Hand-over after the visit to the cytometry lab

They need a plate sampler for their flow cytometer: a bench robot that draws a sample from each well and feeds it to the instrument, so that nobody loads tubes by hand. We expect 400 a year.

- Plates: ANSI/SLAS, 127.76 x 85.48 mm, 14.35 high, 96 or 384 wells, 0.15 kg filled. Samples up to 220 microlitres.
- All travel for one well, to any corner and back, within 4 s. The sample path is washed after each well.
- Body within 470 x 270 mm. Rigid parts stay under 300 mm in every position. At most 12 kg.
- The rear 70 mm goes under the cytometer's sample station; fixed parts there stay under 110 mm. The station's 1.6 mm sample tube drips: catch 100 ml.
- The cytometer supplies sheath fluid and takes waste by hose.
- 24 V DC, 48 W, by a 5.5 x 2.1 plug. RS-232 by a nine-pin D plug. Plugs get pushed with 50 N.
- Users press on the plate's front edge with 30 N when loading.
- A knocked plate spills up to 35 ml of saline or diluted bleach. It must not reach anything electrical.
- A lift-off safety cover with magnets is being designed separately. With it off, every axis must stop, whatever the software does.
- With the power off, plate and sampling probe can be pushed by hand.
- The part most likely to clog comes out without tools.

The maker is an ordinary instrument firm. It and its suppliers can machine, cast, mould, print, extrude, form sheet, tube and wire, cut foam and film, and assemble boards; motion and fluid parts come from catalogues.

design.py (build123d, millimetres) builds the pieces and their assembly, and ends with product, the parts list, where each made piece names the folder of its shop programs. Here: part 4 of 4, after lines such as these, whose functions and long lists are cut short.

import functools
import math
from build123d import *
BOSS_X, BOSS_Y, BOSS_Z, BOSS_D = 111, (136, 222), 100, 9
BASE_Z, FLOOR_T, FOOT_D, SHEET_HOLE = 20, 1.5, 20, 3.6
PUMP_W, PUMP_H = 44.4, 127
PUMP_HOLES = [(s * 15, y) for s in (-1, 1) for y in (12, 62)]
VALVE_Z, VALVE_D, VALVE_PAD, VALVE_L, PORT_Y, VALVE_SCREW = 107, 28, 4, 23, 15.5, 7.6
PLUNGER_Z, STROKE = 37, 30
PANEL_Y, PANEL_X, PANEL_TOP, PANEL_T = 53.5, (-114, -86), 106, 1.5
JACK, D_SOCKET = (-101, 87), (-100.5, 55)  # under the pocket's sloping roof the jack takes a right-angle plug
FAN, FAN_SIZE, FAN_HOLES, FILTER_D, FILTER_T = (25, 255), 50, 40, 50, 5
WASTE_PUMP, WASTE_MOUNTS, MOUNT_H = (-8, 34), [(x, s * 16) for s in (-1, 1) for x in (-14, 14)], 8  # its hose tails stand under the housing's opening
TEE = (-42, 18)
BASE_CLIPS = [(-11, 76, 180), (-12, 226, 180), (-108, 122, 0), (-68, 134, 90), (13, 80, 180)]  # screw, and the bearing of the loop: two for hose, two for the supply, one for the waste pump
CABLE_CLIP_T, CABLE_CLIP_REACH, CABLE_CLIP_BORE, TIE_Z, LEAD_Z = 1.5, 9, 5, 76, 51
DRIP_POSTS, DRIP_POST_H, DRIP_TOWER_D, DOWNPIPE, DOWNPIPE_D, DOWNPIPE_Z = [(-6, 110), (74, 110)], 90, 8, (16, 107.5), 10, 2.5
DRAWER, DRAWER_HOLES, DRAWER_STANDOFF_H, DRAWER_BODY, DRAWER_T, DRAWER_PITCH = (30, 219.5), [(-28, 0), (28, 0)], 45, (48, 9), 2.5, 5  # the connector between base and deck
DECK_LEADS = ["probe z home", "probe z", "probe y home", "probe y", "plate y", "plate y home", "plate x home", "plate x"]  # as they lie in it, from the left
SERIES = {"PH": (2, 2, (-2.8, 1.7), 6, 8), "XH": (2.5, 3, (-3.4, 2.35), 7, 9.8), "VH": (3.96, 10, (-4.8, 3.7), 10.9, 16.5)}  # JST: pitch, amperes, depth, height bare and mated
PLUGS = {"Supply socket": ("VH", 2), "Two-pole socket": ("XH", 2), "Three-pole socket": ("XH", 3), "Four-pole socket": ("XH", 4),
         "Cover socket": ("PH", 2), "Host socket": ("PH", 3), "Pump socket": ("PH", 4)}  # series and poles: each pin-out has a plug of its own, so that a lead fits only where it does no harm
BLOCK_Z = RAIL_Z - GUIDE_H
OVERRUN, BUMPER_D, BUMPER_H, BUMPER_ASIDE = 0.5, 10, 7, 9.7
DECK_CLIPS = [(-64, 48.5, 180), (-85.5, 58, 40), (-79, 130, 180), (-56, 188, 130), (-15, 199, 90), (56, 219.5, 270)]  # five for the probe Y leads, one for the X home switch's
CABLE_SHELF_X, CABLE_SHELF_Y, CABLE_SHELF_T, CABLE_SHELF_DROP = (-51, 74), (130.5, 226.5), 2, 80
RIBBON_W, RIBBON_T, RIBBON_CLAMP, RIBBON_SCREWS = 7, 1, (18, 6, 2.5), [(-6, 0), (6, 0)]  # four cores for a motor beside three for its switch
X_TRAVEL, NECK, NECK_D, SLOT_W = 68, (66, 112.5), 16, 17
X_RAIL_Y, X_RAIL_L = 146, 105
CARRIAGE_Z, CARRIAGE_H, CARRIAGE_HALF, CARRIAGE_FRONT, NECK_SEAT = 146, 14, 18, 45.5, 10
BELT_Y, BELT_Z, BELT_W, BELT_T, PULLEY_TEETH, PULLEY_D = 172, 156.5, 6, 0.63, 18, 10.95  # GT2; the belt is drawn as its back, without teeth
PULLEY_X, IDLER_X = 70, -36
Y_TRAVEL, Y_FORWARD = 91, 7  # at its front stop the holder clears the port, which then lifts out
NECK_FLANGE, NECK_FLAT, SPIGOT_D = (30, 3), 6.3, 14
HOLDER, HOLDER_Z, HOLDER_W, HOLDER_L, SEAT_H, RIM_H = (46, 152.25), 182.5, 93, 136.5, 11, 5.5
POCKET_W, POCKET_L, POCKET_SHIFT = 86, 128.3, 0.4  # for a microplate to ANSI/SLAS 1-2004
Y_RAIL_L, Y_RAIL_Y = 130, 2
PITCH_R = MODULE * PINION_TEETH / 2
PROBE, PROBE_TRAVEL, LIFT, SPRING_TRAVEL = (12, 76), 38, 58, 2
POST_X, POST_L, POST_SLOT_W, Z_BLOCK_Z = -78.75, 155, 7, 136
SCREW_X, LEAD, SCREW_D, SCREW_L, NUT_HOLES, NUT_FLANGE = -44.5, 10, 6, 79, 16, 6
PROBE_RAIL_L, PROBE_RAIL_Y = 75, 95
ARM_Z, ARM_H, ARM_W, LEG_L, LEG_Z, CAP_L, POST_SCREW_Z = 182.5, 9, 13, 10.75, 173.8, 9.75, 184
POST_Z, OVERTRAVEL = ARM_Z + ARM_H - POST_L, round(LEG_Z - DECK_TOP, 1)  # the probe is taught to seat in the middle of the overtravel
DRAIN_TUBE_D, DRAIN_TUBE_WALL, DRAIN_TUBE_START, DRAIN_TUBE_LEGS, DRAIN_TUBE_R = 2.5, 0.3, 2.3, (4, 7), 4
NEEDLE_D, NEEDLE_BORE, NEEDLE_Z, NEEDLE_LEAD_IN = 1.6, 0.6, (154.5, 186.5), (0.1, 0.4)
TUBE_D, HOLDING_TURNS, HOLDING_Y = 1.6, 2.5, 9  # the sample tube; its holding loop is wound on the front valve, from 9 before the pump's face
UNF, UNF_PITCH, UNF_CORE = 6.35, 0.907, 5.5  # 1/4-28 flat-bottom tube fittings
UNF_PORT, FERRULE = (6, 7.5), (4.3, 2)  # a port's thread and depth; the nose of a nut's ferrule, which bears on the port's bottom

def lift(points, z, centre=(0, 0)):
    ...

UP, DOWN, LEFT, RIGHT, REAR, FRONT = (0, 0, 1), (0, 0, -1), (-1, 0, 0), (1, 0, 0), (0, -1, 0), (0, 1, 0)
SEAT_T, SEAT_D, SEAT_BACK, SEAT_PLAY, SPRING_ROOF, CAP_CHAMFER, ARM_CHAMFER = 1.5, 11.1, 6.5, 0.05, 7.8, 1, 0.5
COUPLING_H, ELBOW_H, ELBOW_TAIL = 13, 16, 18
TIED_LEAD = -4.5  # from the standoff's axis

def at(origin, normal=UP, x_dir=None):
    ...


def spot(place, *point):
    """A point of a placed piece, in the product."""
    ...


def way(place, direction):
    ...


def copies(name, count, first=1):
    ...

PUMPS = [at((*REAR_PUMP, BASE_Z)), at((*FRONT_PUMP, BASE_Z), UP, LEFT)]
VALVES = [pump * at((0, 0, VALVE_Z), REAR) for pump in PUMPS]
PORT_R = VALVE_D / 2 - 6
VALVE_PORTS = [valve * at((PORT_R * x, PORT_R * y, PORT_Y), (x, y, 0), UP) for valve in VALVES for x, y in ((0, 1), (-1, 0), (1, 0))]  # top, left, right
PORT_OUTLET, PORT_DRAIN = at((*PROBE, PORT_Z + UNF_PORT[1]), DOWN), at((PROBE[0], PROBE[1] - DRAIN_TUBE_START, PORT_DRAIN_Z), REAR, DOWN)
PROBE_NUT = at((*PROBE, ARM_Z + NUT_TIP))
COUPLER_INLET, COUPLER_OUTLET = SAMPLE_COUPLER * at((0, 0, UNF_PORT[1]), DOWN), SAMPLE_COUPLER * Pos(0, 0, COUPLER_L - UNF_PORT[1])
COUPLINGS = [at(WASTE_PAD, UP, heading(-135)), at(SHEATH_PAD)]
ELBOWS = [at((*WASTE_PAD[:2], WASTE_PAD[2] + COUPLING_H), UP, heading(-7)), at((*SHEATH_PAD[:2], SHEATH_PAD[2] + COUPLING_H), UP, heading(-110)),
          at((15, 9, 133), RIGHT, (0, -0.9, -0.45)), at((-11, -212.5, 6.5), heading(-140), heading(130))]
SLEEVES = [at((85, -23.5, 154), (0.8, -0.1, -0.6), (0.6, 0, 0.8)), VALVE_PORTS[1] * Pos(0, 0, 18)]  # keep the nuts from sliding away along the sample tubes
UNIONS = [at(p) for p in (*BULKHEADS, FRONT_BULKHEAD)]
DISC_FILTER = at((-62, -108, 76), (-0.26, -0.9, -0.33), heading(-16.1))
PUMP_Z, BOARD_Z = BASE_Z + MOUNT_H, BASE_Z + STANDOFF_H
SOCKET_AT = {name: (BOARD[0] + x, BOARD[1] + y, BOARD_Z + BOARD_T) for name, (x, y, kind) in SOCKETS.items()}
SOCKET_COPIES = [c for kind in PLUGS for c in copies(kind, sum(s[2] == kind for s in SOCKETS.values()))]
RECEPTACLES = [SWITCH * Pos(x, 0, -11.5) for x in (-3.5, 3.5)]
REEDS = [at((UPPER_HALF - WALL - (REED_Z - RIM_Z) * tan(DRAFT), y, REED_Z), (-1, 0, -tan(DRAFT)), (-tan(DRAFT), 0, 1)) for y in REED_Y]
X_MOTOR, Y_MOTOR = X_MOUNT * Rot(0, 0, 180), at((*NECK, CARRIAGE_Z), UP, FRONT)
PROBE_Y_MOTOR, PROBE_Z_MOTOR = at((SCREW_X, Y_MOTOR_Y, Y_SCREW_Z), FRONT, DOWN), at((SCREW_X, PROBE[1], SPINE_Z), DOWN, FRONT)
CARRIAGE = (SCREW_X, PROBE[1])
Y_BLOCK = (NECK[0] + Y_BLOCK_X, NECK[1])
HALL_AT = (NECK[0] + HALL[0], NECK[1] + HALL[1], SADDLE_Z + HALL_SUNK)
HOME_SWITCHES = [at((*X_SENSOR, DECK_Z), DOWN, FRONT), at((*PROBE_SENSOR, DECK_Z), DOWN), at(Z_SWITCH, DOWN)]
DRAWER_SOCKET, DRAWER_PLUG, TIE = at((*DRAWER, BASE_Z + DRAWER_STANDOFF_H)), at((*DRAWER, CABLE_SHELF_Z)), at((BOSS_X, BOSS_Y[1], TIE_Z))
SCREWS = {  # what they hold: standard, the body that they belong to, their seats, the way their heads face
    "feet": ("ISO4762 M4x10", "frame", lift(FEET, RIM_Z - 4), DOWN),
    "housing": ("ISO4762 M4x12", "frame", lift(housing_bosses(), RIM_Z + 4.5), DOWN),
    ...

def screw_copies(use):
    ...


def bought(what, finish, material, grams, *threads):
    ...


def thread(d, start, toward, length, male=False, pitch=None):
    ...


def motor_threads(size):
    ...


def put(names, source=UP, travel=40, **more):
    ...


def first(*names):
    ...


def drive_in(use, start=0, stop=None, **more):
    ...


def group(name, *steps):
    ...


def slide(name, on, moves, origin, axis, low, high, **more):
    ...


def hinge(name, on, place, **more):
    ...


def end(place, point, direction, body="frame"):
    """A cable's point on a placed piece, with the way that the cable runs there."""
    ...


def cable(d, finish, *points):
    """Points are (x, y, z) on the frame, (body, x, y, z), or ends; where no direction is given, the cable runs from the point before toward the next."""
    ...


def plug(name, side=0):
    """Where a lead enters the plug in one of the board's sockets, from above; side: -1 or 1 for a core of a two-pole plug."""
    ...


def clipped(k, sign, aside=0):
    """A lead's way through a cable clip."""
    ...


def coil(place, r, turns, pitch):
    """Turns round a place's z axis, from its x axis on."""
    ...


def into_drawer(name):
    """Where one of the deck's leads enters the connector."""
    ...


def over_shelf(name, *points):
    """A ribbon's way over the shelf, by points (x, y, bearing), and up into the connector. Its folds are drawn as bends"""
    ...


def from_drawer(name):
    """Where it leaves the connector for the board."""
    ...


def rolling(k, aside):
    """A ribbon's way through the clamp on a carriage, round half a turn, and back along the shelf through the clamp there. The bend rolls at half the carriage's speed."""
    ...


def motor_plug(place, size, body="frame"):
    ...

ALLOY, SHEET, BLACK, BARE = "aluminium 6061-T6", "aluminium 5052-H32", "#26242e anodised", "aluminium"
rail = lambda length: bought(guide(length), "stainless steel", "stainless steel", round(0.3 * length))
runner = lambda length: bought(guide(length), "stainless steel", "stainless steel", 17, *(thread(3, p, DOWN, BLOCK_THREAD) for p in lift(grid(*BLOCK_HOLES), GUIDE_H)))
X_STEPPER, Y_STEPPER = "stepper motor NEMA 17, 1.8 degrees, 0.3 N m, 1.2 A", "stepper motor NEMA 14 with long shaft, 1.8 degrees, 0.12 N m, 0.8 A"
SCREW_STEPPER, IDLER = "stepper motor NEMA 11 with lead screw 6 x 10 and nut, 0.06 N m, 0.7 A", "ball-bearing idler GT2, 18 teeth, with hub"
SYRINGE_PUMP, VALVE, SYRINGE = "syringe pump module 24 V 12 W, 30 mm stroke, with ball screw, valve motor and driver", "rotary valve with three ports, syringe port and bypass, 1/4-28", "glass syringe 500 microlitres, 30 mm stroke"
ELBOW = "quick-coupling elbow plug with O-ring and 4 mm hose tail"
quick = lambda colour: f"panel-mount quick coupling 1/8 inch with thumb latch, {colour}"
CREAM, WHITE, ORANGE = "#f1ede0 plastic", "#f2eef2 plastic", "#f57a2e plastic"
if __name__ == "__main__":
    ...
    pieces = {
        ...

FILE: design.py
        "Rubber mount": bought("anti-vibration mount 8 x 8, M3 stud and M3 hole", "black rubber", "rubber", 2, thread(3, (0, 0, 0), DOWN, 6, True), thread(3, (0, 0, MOUNT_H), DOWN, 3.5)),
        "Standoff": bought("hexagon standoff M3 x 8, male-female", "brass", "brass", 2, thread(3, (0, 0, 0), DOWN, 6, True), thread(3, (0, 0, MOUNT_H), DOWN, 6)),
        "Housing standoff": bought("hexagon standoff M4 x 80, male-female", "brass", "brass", 28, thread(4, (0, 0, 0), DOWN, 6, True), thread(4, (0, 0, BOSS_Z - BASE_Z), DOWN, 10)),
        **{f"{name} standoff": bought(f"hexagon standoff M3 x {high}, male-female", "brass", "brass", round(0.22 * high), thread(3, (0, 0, 0), DOWN, stud, True), thread(3, (0, 0, high), DOWN, 6))
           for name, high, stud in (("Socket", DRAWER_STANDOFF_H, 6), ("Tray", DRIP_POST_H, 6), ("Shelf", CABLE_SHELF_DROP, 5))},
        "Drawer socket": bought("drawer connector, socket, 28 poles, 3 A, with side entry", "black plastic", "PBT", 11),
        "Drawer plug": bought("drawer connector, floating plug with guide pins, 28 poles, 3 A", "black plastic", "PBT", 12),
        "Ribbon clamp": bought("screw-down clamp for flat cable 7 x 1, with rubber pad", WHITE, "PA66", 0.3),
        "Drain cap": bought("push-on cap for 10 mm tube", "black rubber", "rubber EPDM", 0.4),
        "Fan": bought("fan 50 x 10, 24 V 1.5 W", "black plastic", "PBT", 18), "Fan guard": bought("finger guard 50 x 50, holes 40", "chrome", "steel", 9),
        "Waste pump": bought("diaphragm liquid pump 24 V 4 W, 0.3 l/min", "#3c3c40 plastic", "PP", 110),
        "Tee": bought("barbed reducing tee 1/8 to 1/16 inch with mounting foot", WHITE, "PP", 3),
        **{kind: bought(f"JST {series} header with plug, {poles} poles, {SERIES[series][1]} A", "white plastic", "PA66", round(0.12 * SERIES[series][0] * poles, 1)) for kind, (series, poles) in PLUGS.items()},
        "Power jack": bought("locking DC jack 5.5 x 2.1, 24 V 5 A", "chrome", "brass", 7, thread(8, (0, 0, 0), UP, 6, True, 0.75)),
        "Jack nut": bought("panel nut M8 x 0.75", "chrome", "brass", 0.6, thread(8, (0, 0, 0), UP, 2, pitch=0.75)),
        "Data socket": bought("D-sub socket, 9 poles, with 4-40 clinch nuts", "#55555c plastic", "steel", 7, *(thread(2.84, (0, y, 0), DOWN, 5, pitch=0.635) for y in (-12.5, 12.5))),
        "Jack screw": bought("D-sub jack screw 4-40", "chrome", "brass", 1, thread(2.84, (0, 0, 0), DOWN, 5.5, True, 0.635)),
        "Pump drive": bought(SYRINGE_PUMP, BLACK, "aluminium", 1100, *(thread(3, p, UP, 6) for p in lift(PUMP_HOLES, 0)), *(thread(3, (s * VALVE_SCREW, 0, VALVE_Z + s * VALVE_SCREW), FRONT, 9) for s in (-1, 1))),
        "Plunger carriage": bought(SYRINGE_PUMP, BLACK, "aluminium", 25, thread(3, (0, 0, 0), FRONT, 9)),
        "Valve shaft": bought(SYRINGE_PUMP, "stainless steel", "stainless steel", 2),
        "Valve": bought(VALVE, "#e9dfe6 plastic", "PCTFE", 26, *(thread(UNF, (VALVE_D / 2 * x, VALVE_D / 2 * y, PORT_Y), (-x, -y, 0), 6) for x, y, z in (LEFT, RIGHT, REAR, FRONT))),
        "Valve rotor": bought(VALVE, WHITE, "PTFE", 5),
        "Syringe barrel": bought(SYRINGE, "clear", "glass", 9, thread(UNF, (0, 0, 0), DOWN, 6.2, True)),
        "Plunger": bought(SYRINGE, "stainless steel", "stainless steel", 9),
        "Tube nut": bought("flangeless tube nut 1/4-28 with ferrule", WHITE, "ETFE", 1, thread(UNF, (0, 0, FERRULE[1]), UP, 8.5 - FERRULE[1], True)),
        "Tube sleeve": bought("silicone sleeve 2.6 x 3 for 1.6 mm tube", "clear", "silicone", 0.01),
        "Hose adapter": bought("hose-tail adapter 1/4-28 to 1/16 inch", WHITE, "PP", 0.5, thread(UNF, (0, 0, 0), UP, 6.5, True)),
        "Blanking plug": bought("blanking plug 1/4-28", WHITE, "ETFE", 1, thread(UNF, (0, 0, FERRULE[1]), UP, 8.5 - FERRULE[1], True)),
        **{name: bought("finger-tight nut 1/4-28 with ferrule", "#cdbdb8 plastic", "PEEK", 1, thread(UNF, (0, 0, 2.9), UP, 8.1, True)) for name in ("Probe nut", "Coupler nut")},
        "Cable clip": bought("nylon P-clip for 5 mm, hole M3", WHITE, "PA66", 0.5),
        "Cable tie": bought("cable tie 2.5 x 100", WHITE, "PA66", 0.3),
        "Waste coupling": bought(quick("orange"), ORANGE, "acetal (POM)", 5, thread(12.7, (0, 0, 0), DOWN, 14, True, 1.058)), "Waste latch": bought(quick("orange"), "stainless steel", "stainless steel", 1),
        "Sheath coupling": bought(quick("white"), CREAM, "acetal (POM)", 5, thread(12.7, (0, 0, 0), DOWN, 14, True, 1.058)), "Sheath latch": bought(quick("white"), "stainless steel", "stainless steel", 1),
        "Coupling nut": bought("panel nut 1/2-24", "chrome", "brass", 2, thread(12.7, (0, 0, 0), UP, 3, pitch=1.058)),
        "Elbow": bought(ELBOW, CREAM, "acetal (POM)", 4), "Elbow seal": bought(ELBOW, "black rubber", "rubber EPDM", 0.05),
        "Bulkhead union": bought("barbed bulkhead union 1/16 inch, 1/4-28", WHITE, "PP", 1, thread(UNF, (0, 0, 0), DOWN, 10, True)),
        "Union nut": bought("panel nut 1/4-28", WHITE, "PP", 0.3, thread(UNF, (0, 0, 0), UP, 2.5)),
        "Sheath filter": bought("in-line disc filter 25 mm with hose tails", "clear", "PP", 4),
        "Home switch": bought("slotted optical switch 5 V 20 mA with leads", "black plastic", "PC", 2),
        "Cover switch": bought("reed switch, flat pack, self-adhesive, 0.5 A, with leads", "black plastic", "PA66", 2),
        "Hall switch": bought("Hall switch, flat pack, 5 V 10 mA, with leads", "black plastic", "PA66", 2),
        "Flag receptacle": bought("insulated flag receptacle 4.8 x 0.8, 10 A, crimped on its lead", "red plastic", "PA66", 0.7),
        "X rail": rail(X_RAIL_L), "X block": runner(X_RAIL_L), "Y rail": rail(Y_RAIL_L), "Y block": runner(Y_RAIL_L),
        "Probe rail": rail(PROBE_RAIL_L), "Probe block": runner(PROBE_RAIL_L), "Post": rail(POST_L), "Post block": runner(POST_L),
        "X motor": bought(X_STEPPER, "blackened steel", "steel", 275, *motor_threads(17)), "X motor shaft": bought(X_STEPPER, "steel", "steel", 9),
        "Y motor": bought(Y_STEPPER, "blackened steel", "steel", 135, *motor_threads(14)), "Y motor shaft": bought(Y_STEPPER, "steel", "steel", 10),
        "Probe motor": bought(SCREW_STEPPER, "blackened steel", "steel", 105, *motor_threads(11)), "Lead screw": bought(SCREW_STEPPER, "stainless steel", "stainless steel", 22),
        "Lead nut": bought(SCREW_STEPPER, "black plastic", "acetal (POM)", 2, *(thread(2.5, (s * NUT_HOLES / 2, 0, 0), UP, NUT_FLANGE) for s in (-1, 1))),
        "Pulley": bought("timing pulley GT2, 18 teeth, bore 5", BARE, "aluminium", 5, thread(3, (-7.5, 0, -7.5), RIGHT, 5)),
        "Idler": bought(IDLER, BARE, "aluminium", 3), "Idler hub": bought(IDLER, "stainless steel", "stainless steel", 2),
        "Belt": bought("timing belt GT2, 6 wide, 248 long", "black rubber", "rubber", 2),
    }

    bodies = {
        "frame": ["Base-1"],
        "x carriage": ["X block-1", "X carriage-1", "Belt clamp-1", "Flag-1", "Y motor-1", "Neck-1", "Dowel-1", "Saddle-1", *copies("Glide", 2), "Hall switch-1", "Bumper-5", "Y block-1", "Ribbon clamp-1"],
        "x rotor": ["X motor shaft-1", "Pulley-1"],
        "idler": ["Idler-1"],
        "plate holder": ["Plate holder-1", "Y rail-1", "Rack-1", "Home magnet-1", "Plate spring-1"],
        "y rotor": ["Y motor shaft-1", "Pinion-1"],
        "probe carriage": ["Probe block-1", "Probe carriage-1", "Nut plate-1", "Lead nut-1", "Flag-2", "Probe motor-2", "Z motor plate-1", "Bumper-6", "Home switch-3", "Post block-1", "Ribbon clamp-2"],
        "probe y screw": ["Lead screw-1"],
        "post": ["Post-1", "Post foot-1", "Lead nut-2", "Flag-3", "Arm-1", "Post cap-1", "Tube clip-1", *copies("Post plug", 5)],
        "probe z screw": ["Lead screw-2"],
        "probe": ["Probe holder-1", "Probe collar-1", "Probe nut-1", "Needle-1", "Needle head-1"],
        **{f"{side} plunger": [f"Plunger carriage-{k}", f"Plunger-{k}"] for k, side in ((1, "rear"), (2, "front"))},
        **{f"{side} valve": [f"Valve shaft-{k}", f"Valve rotor-{k}"] for k, side in ((1, "rear"), (2, "front"))},
    }
    for use, (standard, body, *_) in SCREWS.items():
        bodies[body] += screw_copies(use)

    RAISED, IN_WELL, SEATED, WELL_PITCH = {"probe z": LIFT}, 43, OVERTRAVEL / 2, 9  # wells to ANSI/SLAS 4-2004
    FILL, SAMPLE, BOOST, WASHING = 16, 1.3, 6, 4
    well = (HOLDER[0] + 2.5 * WELL_PITCH, HOLDER[1] + POCKET_SHIFT + 0.5 * WELL_PITCH)
    HOSE, PTFE, LEAD_WIRE, THIN_WIRE = "#dcdcf2 plastic", "#d5def8 plastic", "grey rubber", "black rubber"
    POLES = [(-1, "red rubber"), (1, THIN_WIRE)]
    tail = lambda k, sign: end(ELBOWS[k], (ELBOW_TAIL, 0, ELBOW_H / 2), (sign, 0, 0))
    mouth = lambda place, sign, length=15.5: end(place, (0, 0, length), (0, 0, sign))
    jack_tag = lambda x: end(at((JACK[0], PANEL_Y + PANEL_T, JACK[1]), REAR), (x, 0, -17), DOWN)
    switch_tag = lambda k, sign: end(RECEPTACLES[k], (0, 11.5, -7.5), (0, sign, 0))
    supply_way = lambda aside: [*clipped(2, 1, aside), (-93 + aside, 138 - aside, 24), *clipped(3, -1, -aside), (-50, 146 - aside, 35), (-36, 147 - aside, 50), (-24 - 2 * aside, 135, 53.5)]
    left_lane = lambda aside: [*clipped(5, 1, aside), *clipped(6, -1, -aside), (-87 - aside, 83, 160), *clipped(7, 1, aside), *clipped(8, 1, aside), *clipped(9, 1, aside)]  # under the deck, clear of the probe stage
    pump_tail = lambda y, sign: end(at((*WASTE_PUMP, PUMP_Z)), (-27, y, 40), (sign, 0, 0))
    MOTOR_CORES, SWITCH_CORES = -1.5, 2  # the middles of the two ribbons in a clamp
    tee = at((*TEE, BASE_Z))

    product = {
        "name": "Flow cytometer plate sampler",
        "yearly": 400,
        "pieces": pieces,
        "bodies": bodies,
        "joins": [
            *([c, "Housing-1", "press"] for c in copies("Insert M4", 4) + copies("Insert M3", 3)),  # knurled and set with heat
            *([c, "Controller board-1", "solder"] for c in SOCKET_COPIES),
            ["Power switch-1", "Housing-1", "snap"], ["Elbow-1", "Waste latch-1", "snap"], ["Elbow-2", "Sheath latch-1", "snap"],  # the latches slide against a spring, and are drawn shut
            ["Rating label-1", "Housing-1", "glue"], ["Nose label-1", "Housing-1", "glue"], ["Well label-1", "Housing-1", "glue"], ["Warning label-1", "Deck-1", "glue"], ["Caution label-1", "Deck-1", "glue"],
            ["Dowel-1", "Neck-1", "press"], *([c, "Saddle-1", "press"] for c in copies("Glide", 2)), ["Home magnet-1", "Plate holder-1", "glue"],
            ["Deck gasket-1", "Deck-1", "glue"], *([c, "Housing-1", "glue"] for c in copies("Cover switch", 2)), *([c, "Power switch-1", "press"] for c in copies("Flag receptacle", 2)),
            ["Probe collar-1", "Probe holder-1", "glue"], ["Drain tube-1", "Injection port-1", "glue"], ["Port seat-1", "Injection port-1", "press"],
            ["Needle-1", "Needle head-1", "solder"],  # silver solder, which fills the gap
            *([c, "Injection port-1", "glue"] for c in copies("Port magnet", 2)), *([m, s, "magnet"] for m, s in zip(copies("Port magnet", 2), screw_copies("tray"))),
            ["Cable tie-1", "Housing standoff-4", "tie"], ["Drain cap-1", "Drip tray-1", "press"], ["Wing plug-1", "Housing-1", "press"],
            *([c, "Post-1", "press"] for c in copies("Post plug", 5)),
        ],
        "joints": [
            slide("plate x", "frame", "x carriage", (NECK[0], X_RAIL_Y, BLOCK_Z + 5), RIGHT, -X_TRAVEL - OVERRUN, OVERRUN),
            slide("plate y", "x carriage", "plate holder", (*Y_BLOCK, HOLDER_Z), FRONT, -Y_TRAVEL, Y_FORWARD, after=RAISED),
            slide("probe y", "frame", "probe carriage", (*CARRIAGE, BLOCK_Z + 5), FRONT, -OVERRUN, PROBE_TRAVEL + OVERRUN, after=RAISED),
            slide("probe z", "probe carriage", "post", (POST_X + 4, PROBE[1], Z_BLOCK_Z), UP, -OVERTRAVEL, LIFT + OVERRUN, after={"probe spring": OVERTRAVEL}),
            slide("probe spring", "post", "probe", (*PROBE, ARM_Z), UP, 0, SPRING_TRAVEL),
            *(slide(f"{side} plunger", "frame", f"{side} plunger", spot(pump, 0, 7, PLUNGER_Z), UP, -STROKE, 0) for side, pump in zip(("rear", "front"), PUMPS)),
            *(hinge(f"{side} valve", "frame", valve, range=[-180, 180]) for side, valve in zip(("rear", "front"), VALVES)),  # they can turn all round
            hinge("x rotor", "frame", X_MOTOR), hinge("idler", "frame", at((IDLER_X, BELT_Y, BELT_Z))), hinge("y rotor", "x carriage", Y_MOTOR),
            hinge("probe y screw", "frame", PROBE_Y_MOTOR), hinge("probe z screw", "probe carriage", PROBE_Z_MOTOR),
        ],
        "stops": [
            {"joint": "plate x", "at": -X_TRAVEL - OVERRUN, "between": ["X block-1", "Bumper-1"]}, {"joint": "plate x", "at": OVERRUN, "between": ["X block-1", "Bumper-2"]},
            {"joint": "plate y", "at": -Y_TRAVEL, "between": ["Plate holder-1", "Bumper-5"]}, {"joint": "plate y", "at": Y_FORWARD, "between": ["Plate holder-1", "Bumper-5"]},
            {"joint": "probe y", "at": -OVERRUN, "between": ["Probe block-1", "Bumper-3"]}, {"joint": "probe y", "at": PROBE_TRAVEL + OVERRUN, "between": ["Probe block-1", "Bumper-4"]},
            {"joint": "probe z", "at": -OVERTRAVEL, "between": ["Post cap-1", "Deck-1"]}, {"joint": "probe z", "at": LIFT + OVERRUN, "between": ["Post foot-1", "Bumper-6"]},
            {"joint": "probe spring", "at": 0, "between": ["Probe collar-1", "Arm-1"]}, {"joint": "probe spring", "at": SPRING_TRAVEL, "between": ["Probe holder-1", "Arm-1"]},
        ],
        "couples": [
            {"follows": "x rotor", "drive": "plate x", "ratio": 360 / (2 * PULLEY_TEETH), "between": ["Pulley-1", "Belt clamp-1"], "belt": "Belt-1"},
            {"follows": "idler", "drive": "x rotor", "between": ["Idler-1", "Pulley-1"], "belt": "Belt-1"},
            {"follows": "y rotor", "drive": "plate y", "ratio": math.degrees(1 / PITCH_R), "between": ["Pinion-1", "Rack-1"]},
            {"follows": "probe y screw", "drive": "probe y", "ratio": -360 / LEAD, "between": ["Lead screw-1", "Lead nut-1"], "unit": True},
            {"follows": "probe z screw", "drive": "probe z", "ratio": 360 / LEAD, "between": ["Lead screw-2", "Lead nut-2"], "unit": True},
        ],
        "springs": [{"copy": "Probe spring-1", "from": ["probe", [*PROBE, ARM_Z + SEAT_T]], "to": ["post", [*PROBE, ARM_Z + SPRING_ROOF]]}],

        "drives": [
            {"joint": "plate x", "by": ["X motor-1", "X motor shaft-1"], "rated": 25, "peak": 45, "speed": 150},
            {"joint": "plate y", "by": ["Y motor-1", "Y motor shaft-1"], "rated": 12, "peak": 18, "speed": 150},
            {"joint": "probe y", "by": ["Probe motor-1", "Lead screw-1"], "rated": 15, "peak": 26, "speed": 200},
            {"joint": "probe z", "by": ["Probe motor-2", "Lead screw-2"], "rated": 18, "peak": 26, "speed": 80},
            *({"joint": f"{side} plunger", "by": [f"Pump drive-{k}", f"Plunger carriage-{k}"], "rated": 68, "peak": 90, "speed": 25} for k, side in ((1, "rear"), (2, "front"))),
            *({"joint": f"{side} valve", "by": [f"Pump drive-{k}", f"Valve shaft-{k}"], "rated": 0.3, "peak": 0.4, "speed": 320} for k, side in ((1, "rear"), (2, "front"))),
        ],
        "tools": [{"on": "Plate holder-1", "at": [*HOLDER, HOLDER_Z + SEAT_H], "payload_kg": 0.15}, {"on": "Needle-1", "at": [*PROBE, NEEDLE_Z[0]], "payload_kg": 0.001}],
        # Rails: 24 V 2 A from an outside supply, through jack, power switch and a 3 A fuse, to the stepper drivers, both syringe pumps, waste pump and fan;
        # 5 V 0.3 A from the board's converter, to the controller, line drivers and home switches.
        # Motors, each on a TMC2226 of its own by a four-core lead: plate X 1.2 A, plate Y 0.8 A, probe Y 0.7 A, probe Z 0.7 A. No brakes and no encoders.
        # Syringe pumps: their own drivers, a four-core lead each with RS-485 and 24 V 0.5 A from a high-side switch. Waste pump 0.17 A and fan 0.06 A: a MOSFET and a two-core lead each.
        # Three optical switches and the Hall switch: an input and a three-core lead each. Host: RS-232 by three cores from the data socket.
        # Plugs on the board: supply VH 2; waste pump and fan XH 2; home switches XH 3; motors XH 4; cover switches PH 2; host PH 3; syringe pumps PH 4. Like plugs have like pins.
        # The deck's 28 cores pass the drawer connector (3 A a pole). Those to the two carriages are high-flex ribbons of 1 mm pitch (1 A a core), which bend at 11.5 and 30.5 times their thickness.
        # The power switch cuts everything. The two cover switches lie in series on a two-core lead. Shut, they hold the gates of two MOSFETs high, which lie in series with the enable
        # of all four stepper drivers and with the pumps' 24 V switch: an open cover, a broken lead or a lead on ground stops every drive, whatever the controller or the host asks.
        # The controller only reads that line, and wants to see it open at each change of plate. Service works with a magnet key.
        # The safety cover, which lifts off and carries the magnets for those switches, is left out
        "cables": [  # hoses and tubes stand here too, drawn without their bores
            # The hoses inside go on the housing's fittings while it lies upturned, and on tee and waste pump through its opening; the front one has a service loop, for the 160 by which the housing lifts.
            # sheath: cytometer, filter, white coupling, tee, both valves
            cable(6, HOSE, tail(1, 1), (-58, -62, 103), end(DISC_FILTER, (0, 0, -19), UP)),
            cable(6, HOSE, end(DISC_FILTER, (0, 0, 22), UP), (-62, -163, 47), (-50, -184, 27), tail(3, -1)),
            cable(4.8, HOSE, end(COUPLINGS[1], (0, 0, -23), DOWN), (-34, -22, 39), (-8, -14, 49), (-16, -1, 71), (-36, 7, 65), end(tee, (0, -10, 20), DOWN)),
            cable(3, HOSE, end(tee, (13, -10, 7), RIGHT), (0, 4, 38), end(UNIONS[0], (0, 0, -17), UP)),
            cable(3, HOSE, end(tee, (-13, -10, 7), LEFT), (-69, 3, 33), (-67, 2, 47), (-52, 15, 50), (-32, 47, 29), *clipped(0, -1), *clipped(1, -1),
                  *coil(at((-25, 262, BASE_Z + 2)), 17, 2.25, 3.4), (-41, 277, 48), end(UNIONS[2], (0, 0, -17), UP)),
            cable(3, "#2fb5a0 plastic", end(UNIONS[0], (0, 0, 11.5), UP), (16, -12, 115), (21, -27, 126), (39, -38, 127), (72, -42, 117), (93, -38, 117), (100, -28, 123), mouth(VALVE_PORTS[2], -1, 15)),
            cable(3, "#2fb5a0 plastic", end(UNIONS[2], (0, 0, 11.5), UP), (-31, 283, 144), (-19, 293, 138), (-20, 287, 123), (-38, 271, 125), mouth(VALVE_PORTS[4], -1, 15)),
            # probe to front valve: 660 of tube 1.6 x 1.0 with its holding loop. It takes 520 microlitres, more than the syringe and over twice the largest sample of 220, which so never reaches the valve
            cable(TUBE_D, PTFE, *(end(PROBE_NUT, (0, 0, z), UP, "probe") for z in (0, 18.5)), ("probe", -2, 82, 221), ("probe", -38, 102, 240), (-83, 133, 245), (-116, 180, 233), (-113, 226, 212), (-99, 257, 177),
                  *coil(VALVES[1] * at((0, 0, HOLDING_Y), DOWN), VALVE_D / 2 + TUBE_D / 2 + 0.1, HOLDING_TURNS, TUBE_D + 0.1), (-59, 265, 150), (-67, 269, 160), mouth(VALVE_PORTS[3], -1)),
            # port to rear valve, 50 microlitres, and on to the coupler, 70: tube 1.6 x 0.6. Each sample tube has a ferrule at both ends
            cable(TUBE_D, PTFE, mouth(PORT_OUTLET, 1), (7, 66, 122), (5, 25, 120), (4, -5, 125), (22, -22, 126), end(SLEEVES[1], (0, 0, 1.5), DOWN), mouth(VALVE_PORTS[1], -1)),
            cable(TUBE_D, PTFE, mouth(VALVE_PORTS[0], 1), (75, -22, 157), *(end(SLEEVES[0], (0, 0, z), UP) for z in (-1.5, 1.5)), (106, -25, 137), (129, -21, 106), (148, -12, 72), (157, 1, 38), (157, 19, 13), mouth(COUPLER_INLET, -1)),
            # waste: port, upper union, pump, orange coupling, and the hose to the cytometer, whose plug is parked in the gutter
            cable(3, HOSE, end(PORT_DRAIN, (DRAIN_TUBE_R + DRAIN_TUBE_LEGS[1], 0, DRAIN_TUBE_LEGS[0] + DRAIN_TUBE_R), RIGHT), (13, 65, 133), (18, 55, 123), (26, 45, 131), (26, 41, 146), (21, 30, 152), (15, 20, 140), end(UNIONS[1], (0, 0, 11.5), DOWN)),
            cable(3, HOSE, end(UNIONS[1], (0, 0, -17), DOWN), (13, 27, 67), (-1, 48, 60), (-33, 58, 53), (-46, 50, 62), pump_tail(7, 1)),
            cable(4.8, HOSE, pump_tail(-7, -1), (-53, 15, 64), (-57, -6, 43), (-62, -27, 38), end(COUPLINGS[0], (0, 0, -23), UP)),
            cable(6, "#bfae86 plastic", tail(0, 1), (-20, -47, 101), (6, -47, 108), (21, -31, 116), tail(2, -1)),
            cable(2.5, PTFE, end(PUMPS[0], (18, 0, 92), REAR), (89, -21, 95), (91, -29, 70), (94, -40, 40), (88, -57, 12), (67, -77, 2.5), (24, -112, 2.5), (2, -136, 1.5), (-7, -159, 1.5), (-3, -181, 1.5), (23, -209, 1.5)),
            # supply and host
            cable(1.8, "red rubber", jack_tag(3), (-99, 79, 82), (-99, 78, 63), (-96.5, 86, 59), switch_tag(0, -1)),
            cable(1.8, "red rubber", switch_tag(1, 1), (-97, 102, 40), *supply_way(1), plug("power", -1)),
            cable(1.8, THIN_WIRE, jack_tag(-3), (-105, 81, 78), (-106, 88, 62), (-104, 101, 34), *supply_way(-1), plug("power", 1)),
            cable(3, LEAD_WIRE, end(at((D_SOCKET[0], PANEL_Y + PANEL_T, D_SOCKET[1]), REAR), (0, 0, -9), DOWN), (-101, 110, 48), (-86, 136, 44), (-55, 148, 47), (-32, 190, 55), plug("host")),
            # on the deck: motors and switches to the connector
            cable(3, LEAD_WIRE, motor_plug(X_MOTOR, 17), (31, 182, 108), (39, 209, 110), into_drawer("plate x")),
            cable(2, THIN_WIRE, end(HOME_SWITCHES[0], (4, 0, 10.8), UP), (95, 174, 144), (95, 201, 152), (87, 211, 157), *clipped(10, 1), (40, 212, 151), into_drawer("plate x home")),
            cable(3, LEAD_WIRE, motor_plug(PROBE_Y_MOTOR, 11), (-53, 13, 113), (-69, 23, 124), (-75, 33, 153), *left_lane(1), (7, 216, 152), into_drawer("probe y")),
            cable(2, THIN_WIRE, end(HOME_SWITCHES[1], (4, 0, 10.8), UP), (-19, 41, 144), (-26, 23, 156), (-46, 20, 161), (-67, 24, 161), *left_lane(-1.5), (6, 203, 150), into_drawer("probe y home")),
            cable(RIBBON_T, LEAD_WIRE, motor_plug(Y_MOTOR, 14, "x carriage"), ("x carriage", 59, 141, 126), ("x carriage", 46, 139, 140), *rolling(0, MOTOR_CORES),
                  *over_shelf("plate y", (-22, 147, 90), (12, 172, 30))),
            cable(RIBBON_T, THIN_WIRE, end(at(HALL_AT, DOWN), (0, 12.7, 2.5), FRONT, "x carriage"), ("x carriage", 51, 122, 174), ("x carriage", 57, 114, 174),
                  *(["x carriage", [NECK[0] - NECK_FLAT - 0.8, NECK[1], z], list(DOWN)] for z in (170, 164.5)), ["x carriage", [NECK[0] - 10.5, NECK[1], CARRIAGE_Z + CARRIAGE_H + 1.2], list(LEFT)],
                  ("x carriage", 43, 114, 160), ("x carriage", 41, 126, 152), ("x carriage", 44, 140, 143), *rolling(0, SWITCH_CORES),
                  *over_shelf("plate y home", (-18, 147, 90), (15, 169, 30))),
            cable(RIBBON_T, LEAD_WIRE, motor_plug(PROBE_Z_MOTOR, 11, "probe carriage"), ("probe carriage", -42, 100, 129), ("probe carriage", -34, 98, 112), *rolling(1, MOTOR_CORES),
                  *over_shelf("probe z", (-39, 148, 180), (-44, 153, 90), (-44, 184, 90), (-35, 193, 0), (7, 193, 0))),
            cable(RIBBON_T, THIN_WIRE, end(HOME_SWITCHES[2], (4, 0, 10.8), UP, "probe carriage"), ("probe carriage", -26, 92, 86), ("probe carriage", -24, 86, 96), ("probe carriage", -28, 95, 110), *rolling(1, SWITCH_CORES),
                  *over_shelf("probe z home", (-39, 144, 180), (-48, 153, 90), (-48, 184, 90), (-35, 197, 0), (6, 197, 0))),
            # on the base: connector, pumps, fan and cover switches to the board
            *(cable(3, LEAD_WIRE, from_drawer(name), ["frame", [SOCKET_AT[name][0], SOCKET_AT[name][1] + 14, LEAD_Z], list(REAR)], plug(name)) for name in DECK_LEADS if "home" not in name),
            *(cable(2, THIN_WIRE, from_drawer(name), plug(name)) for name in DECK_LEADS if "home" in name),
            cable(3.5, LEAD_WIRE, end(PUMPS[0], (PUMP_W / 2, 98, 24), RIGHT), (108, 101, 42), (112, 118, 45), (94, 128, 53), plug("rear pump")),
            cable(3.5, LEAD_WIRE, end(PUMPS[1], (-PUMP_W / 2, 98, 22), LEFT), (0, 167, 44), (45, 182, 50), (62, 198, 52), plug("front pump")),
            *(cable(1.3, colour, end(at((*WASTE_PUMP, PUMP_Z)), (44, 6 * s, 16), RIGHT), (41, 37 + 6 * s, 39), (33 + s, 52 + 2 * s, 28), (9 + s, 68 + s, 24), *clipped(4, -1, -s),
                    (3 + s, 108, 24), (-2 + s, 116 + s / 2, 23.5), (-10 + 1.25 * s, 119.5, 29), *coil(at((-13 + 1.25 * s, 123.5, 41), LEFT, REAR), 4.5, 0.5, 0), plug("waste pump", s)) for s, colour in POLES),
            *(cable(1.3, colour, end(at((*FAN, BASE_Z)), (FAN_SIZE / 2, -12 + s, 5), RIGHT), (66 + s, 236, 34), (73 + s, 215, 48), plug("fan", s)) for s, colour in POLES),
            cable(2, THIN_WIRE, end(REEDS[0], (0, -12.7, 1.5), REAR), end(REEDS[1], (0, 12.7, 1.5), REAR)),
            cable(2, THIN_WIRE, end(REEDS[1], (0, -12.7, 1.5), REAR), (98, 188, 120), (98, 219, 90), *(end(TIE, (TIED_LEAD, 0, z), DOWN) for z in (2, -2)), (89, 214, 62), (41, 193, 60), (-1, 201, 55), plug("cover")),
        ],
        "order": [
            first("Base-1"),
            put(copies("Foot", 4), DOWN), drive_in("feet"),
            put("Fan-1"), put("Fan guard-1"), drive_in("fan"), put("Air filter-1", DOWN), put("Filter guard-1", DOWN), drive_in("guard"),
            put(copies("Rubber mount", 4) + copies("Standoff", 6) + copies("Socket standoff", 2)), put(["Waste pump-1", "Tee-1", *copies("Cable clip", len(BASE_CLIPS))]), drive_in("waste pump"), drive_in("tee"), drive_in("base clips"),
            group("controller", first("Controller board-1"), put(SOCKET_COPIES)),
            put("@controller", UP, 80), drive_in("board"), put("Drawer socket-1"), drive_in("drawer socket"),
            put("Connector panel-1", UP, 80), drive_in("panel"), put(["Power jack-1", "Data socket-1"], FRONT), put(["Jack nut-1", *copies("Jack screw", 2)], REAR),
            *(put([f"Pump drive-{k}", f"Plunger carriage-{k}", f"Valve shaft-{k}"], UP, 120) for k in (1, 2)), drive_in("pumps"),
            group("housing", first("Housing-1"), put(copies("Insert M4", 4) + copies("Insert M3", 3), DOWN, 110), put(copies("Housing standoff", 4), DOWN, 110), put("Rating label-1", REAR, 8), put("Nose label-1", UP, 100), put("Wing plug-1"),
                  {"put": ["Well label-1"], "path": [[0, -10, 0], [0, 0, 100]]},
                  put(["Waste coupling-1", "Waste latch-1"], UP, 100), put(["Sheath coupling-1", "Sheath latch-1"], UP, 100), put(copies("Coupling nut", 2), DOWN, 90),
                  put(copies("Bulkhead union", 3), UP, 100), put(copies("Union nut", 3), DOWN, 120), {"put": copies("Cover switch", 2), "path": [[-10, 0, 0], [0, 0, -130]]}, {"put": ["Cable tie-1"], "in_place": "tied"}),
            put("@housing", UP, 160), drive_in("housing"), put("Nose floor-1", DOWN), drive_in("nose floor"), put("Power switch-1", LEFT),
            {"put": copies("Flag receptacle", 2), "path": [[12, 0, 0], [0, 0, 110]]},
            {"put": ["Splash roof-1"], "path": [[0, 0, 45], [-9, 0, 0], [0, 0, 110]]}, drive_in("splash roof"),  # once the hoses are on, and the cover switches plugged in
            put(copies("Tray standoff", 2), UP, 150), {"put": ["Drip tray-1"], "path": [[0, 0, 42], [0, 2.5, 0], [0, 0, 125]]}, drive_in("drip tray"), put("Drain cap-1", DOWN),
            group("deck", first("Deck-1"), put("Deck gasket-1", DOWN),
                  put(["X rail-1", "X block-1"], DOWN), drive_in("x rail", 0, 3), drive_in("x rail", 3, aside={"X block-1": [-X_TRAVEL, 0, 0]}),
                  put(["Probe rail-1", "Probe block-1"], DOWN), drive_in("probe rail", 2), drive_in("probe rail", 0, 2, aside={"Probe block-1": [0, PROBE_TRAVEL, 0]}),
                  put(copies("Bumper", 4), DOWN), drive_in("deck bumpers"), put(copies("Home switch", 2), DOWN), drive_in("deck switches"),
                  group("x carriage", first("X carriage-1"), put(["Y motor-1", "Y motor shaft-1"], DOWN, 60), drive_in("y motor"), put("Flag-1", FRONT), drive_in("x flag")),
                  put("@x carriage", DOWN, 60), drive_in("x block"), put("Ribbon clamp-1", DOWN), drive_in("x clamp"),
                  group("saddle", first("Neck-1"), put("Dowel-1"), put("Saddle-1"), drive_in("saddle"), put(copies("Glide", 2)),
                        put("Hall switch-1", DOWN), drive_in("hall switch"), put("Bumper-5"), drive_in("y bumper")),
                  put("@saddle", UP, 50), drive_in("neck"), put("Pinion-1"), drive_in("pinion"),
                  put(["Overflow tray-1", "Warning label-1", "Caution label-1"]), drive_in("tray"),
                  group("port", first("Injection port-1"), put("Port seat-1"), put(copies("Port magnet", 2), DOWN), put("Tube nut-4", DOWN), put("Drain tube-1", REAR)),
                  put("@port", UP, 50),
                  group("holder", first("Plate holder-1"), put(["Y rail-1", "Y block-1"], DOWN), drive_in("y rail", 2), drive_in("y rail", 0, 2, aside={"Y block-1": [0, 60, 0]}),
                        put(["Rack-1", "Home magnet-1", "Plate spring-1"], DOWN), drive_in("rack"), drive_in("plate spring")),
                  put("@holder"), drive_in("y block"),
                  put(["Idler-1", "Idler hub-1"], DOWN), drive_in("idler"),
                  group("x drive", first("X motor mount-1"), put(["X motor-1", "X motor shaft-1"], DOWN), drive_in("x motor"), put("Pulley-1"), drive_in("pulley")),
                  put("@x drive", FRONT, 90), drive_in("x mount"), {"put": ["Belt-1"], "in_place": "wound"},  # an endless belt, laid over both pulleys while the mount is slack
                  {"put": ["Belt clamp-1"], "path": [[0, 1, 0], [-30, 0, 0], [0, 0, -60]]}, drive_in("belt clamp"),
                  put(copies("Cable clip", len(DECK_CLIPS), len(BASE_CLIPS) + 1), DOWN), drive_in("deck clips"),
                  put("Probe carriage-1", DOWN, 60), drive_in("probe y block"), put("Flag-2", DOWN), drive_in("probe y flag"),
                  group("post", first("Post-1", "Post block-1"), put(copies("Post plug", 5), RIGHT, aside={"Post block-1": [0, 0, -82]})),
                  put("@post", DOWN, 100), drive_in("probe z block"), put("Post foot-1", DOWN), drive_in("post foot"), put("Flag-3", RIGHT), drive_in("z flag"),
                  group("probe z drive", first("Probe motor-2", "Lead screw-2", "Lead nut-2"), put("Z motor plate-1", DOWN, 90), drive_in("z motor"),
                        put(["Bumper-6", "Home switch-3"], DOWN), drive_in("z bumper"), drive_in("z switch"), put("Ribbon clamp-2"), drive_in("z clamp")),
                  put("@probe z drive", REAR, 90, aside={c: [0, 0, -20] for c in ("Post-1", *copies("Post plug", 5), "Post foot-1", "Flag-3", *screw_copies("post foot"), *screw_copies("z flag"))}), drive_in("z plate"), drive_in("z nut"),
                  group("probe y drive", first("Probe motor-1", "Lead screw-1", "Lead nut-1"), put("Probe motor mount-1", FRONT, 90), drive_in("probe y motor"), put("Nut plate-1", FRONT, 70), drive_in("probe y nut")),
                  put("@probe y drive", REAR, 120), drive_in("probe y mount"), drive_in("nut plate"),
                  group("arm", first("Arm-1"), put("Probe spring-1", DOWN), put("Probe holder-1", DOWN), put("Probe collar-1"), put("Tube clip-1"), drive_in("tube clip")),
                  put("@arm"), put("Post cap-1", LEFT), drive_in("arm"),
                  group("needle", first("Needle-1"), put("Needle head-1")), put("@needle", UP, 60), put("Probe nut-1"),
                  group("cable shelf", first("Cable shelf-1"), put(["Drawer plug-1", *copies("Ribbon clamp", 2, 3)]), drive_in("drawer plug"), drive_in("shelf clamps")),
                  put(copies("Shelf standoff", 3), DOWN), put("@cable shelf", DOWN, 60), drive_in("cable shelf"), drive_in("deck"), put(copies("Pillar", 4), DOWN)),
            put("@deck", UP, 160), drive_in("pillars"),  # the connector mates as the pillars reach the base
            *(step for k, side, out in ((1, "rear", REAR), (2, "front", FRONT)) for step in (
                group(f"{side} valve", first(f"Valve-{k}", f"Valve rotor-{k}"), put([f"Syringe barrel-{k}", f"Plunger-{k}"], DOWN)),
                {"put": [f"@{side} valve"], "path": [[0, 20 * out[1], 0], [0, 0, 130]]}, drive_in(f"{side} valve"), {"put": screw_copies(f"{side} plunger"), "path": [[0, 27.5 * out[1], 0], [60, 0, 0] if k == 1 else [0, 30, 0]]},
                {"put": [f"Syringe guard-{k}"], "path": [[0, 0, 1.2], [0, 23.5 * out[1], 0], [60, 0, 0] if k == 1 else [0, 40, 0]]}, {"put": screw_copies("syringe guards")[2 * k - 2 : 2 * k], "path": [[0, 0, 20], [0, 25 * out[1], 0], [60, 0, 0] if k == 1 else [0, 40, 0]]})),  # its feet pass over the housing's shelf
            *(put(name, way(place, UP), 10) for name, place in zip(["Tube nut-1", "Tube nut-2", "Hose adapter-1", "Tube nut-3", "Hose adapter-2", "Blanking plug-1"], VALVE_PORTS)),
            *(step for k, place in enumerate(ELBOWS, 1) for step in (group(f"elbow {k}", first(f"Elbow-{k}"), put(f"Elbow seal-{k}", way(place, DOWN), 12)), put(f"@elbow {k}", UP if k != 3 else REAR))),
            *(put(name, way(place, UP), 5) for name, place in zip(copies("Tube sleeve", 2), SLEEVES)), put("Sheath filter-1"), put("Sample coupler-1"), put("Tube nut-5", way(COUPLER_INLET, UP), 10), put("Coupler nut-1", way(COUPLER_OUTLET, UP), 12),
        ],
        "show": [  # one sample of 22 microlitres from a 96-well plate; a plunger moves 16.6 microlitres a millimetre
            {"move": {"probe z": LIFT, "rear valve": -90, "front valve": 90}, "seconds": 0.8},
            {"move": {"plate x": PROBE[0] - well[0], "plate y": round(PROBE[1] + PROBE_TRAVEL - well[1], 2), "probe y": PROBE_TRAVEL, "rear plunger": -FILL, "front plunger": -FILL}, "seconds": 0.8},  # both fill with sheath
            {"move": {"probe z": IN_WELL, "front valve": 0}, "seconds": 0.3},
            {"move": {"front plunger": -FILL - SAMPLE, "rear valve": -180}, "seconds": 0.4},
            {"move": {"probe z": LIFT}, "seconds": 0.3},
            {"move": {"plate x": 0, "plate y": 0, "probe y": 0}, "seconds": 0.7},
            {"move": {"probe z": -SEATED, "probe spring": SEATED}, "seconds": 0.8},
            {"move": {"front plunger": BOOST - FILL - SAMPLE}, "seconds": 0.4},  # sheath pushes the sample past the rear valve, and stops it short of the coupler
            {"move": {"rear valve": 0, "probe z": WASHING, "probe spring": 0}, "seconds": 0.6},
            {"move": {"rear plunger": 0, "front plunger": 0}, "seconds": 0.8},  # the rear pump meters it into the cytometer, while the front one washes probe and port
            {"move": {"probe z": 0}, "seconds": 0.2},
        ],
        "beside": ["Sample coupler-1", "Tube nut-5", "Coupler nut-1"],
        "spec": {
            "grams": 10000, "volts": 24, "watts": 48,
            "flows": [{"of": "water", "bar": 1, "in": spot(VALVES[k], 0, -PORT_R - 5, PORT_Y), "out": spot(VALVE_PORTS[3 * k], 0, 0, 14), "open": {f"{side} valve": 0}, "shut": {f"{side} valve": 45}, "bore": 0.5}
                      for k, side in enumerate(("rear", "front"))],
        },
    }
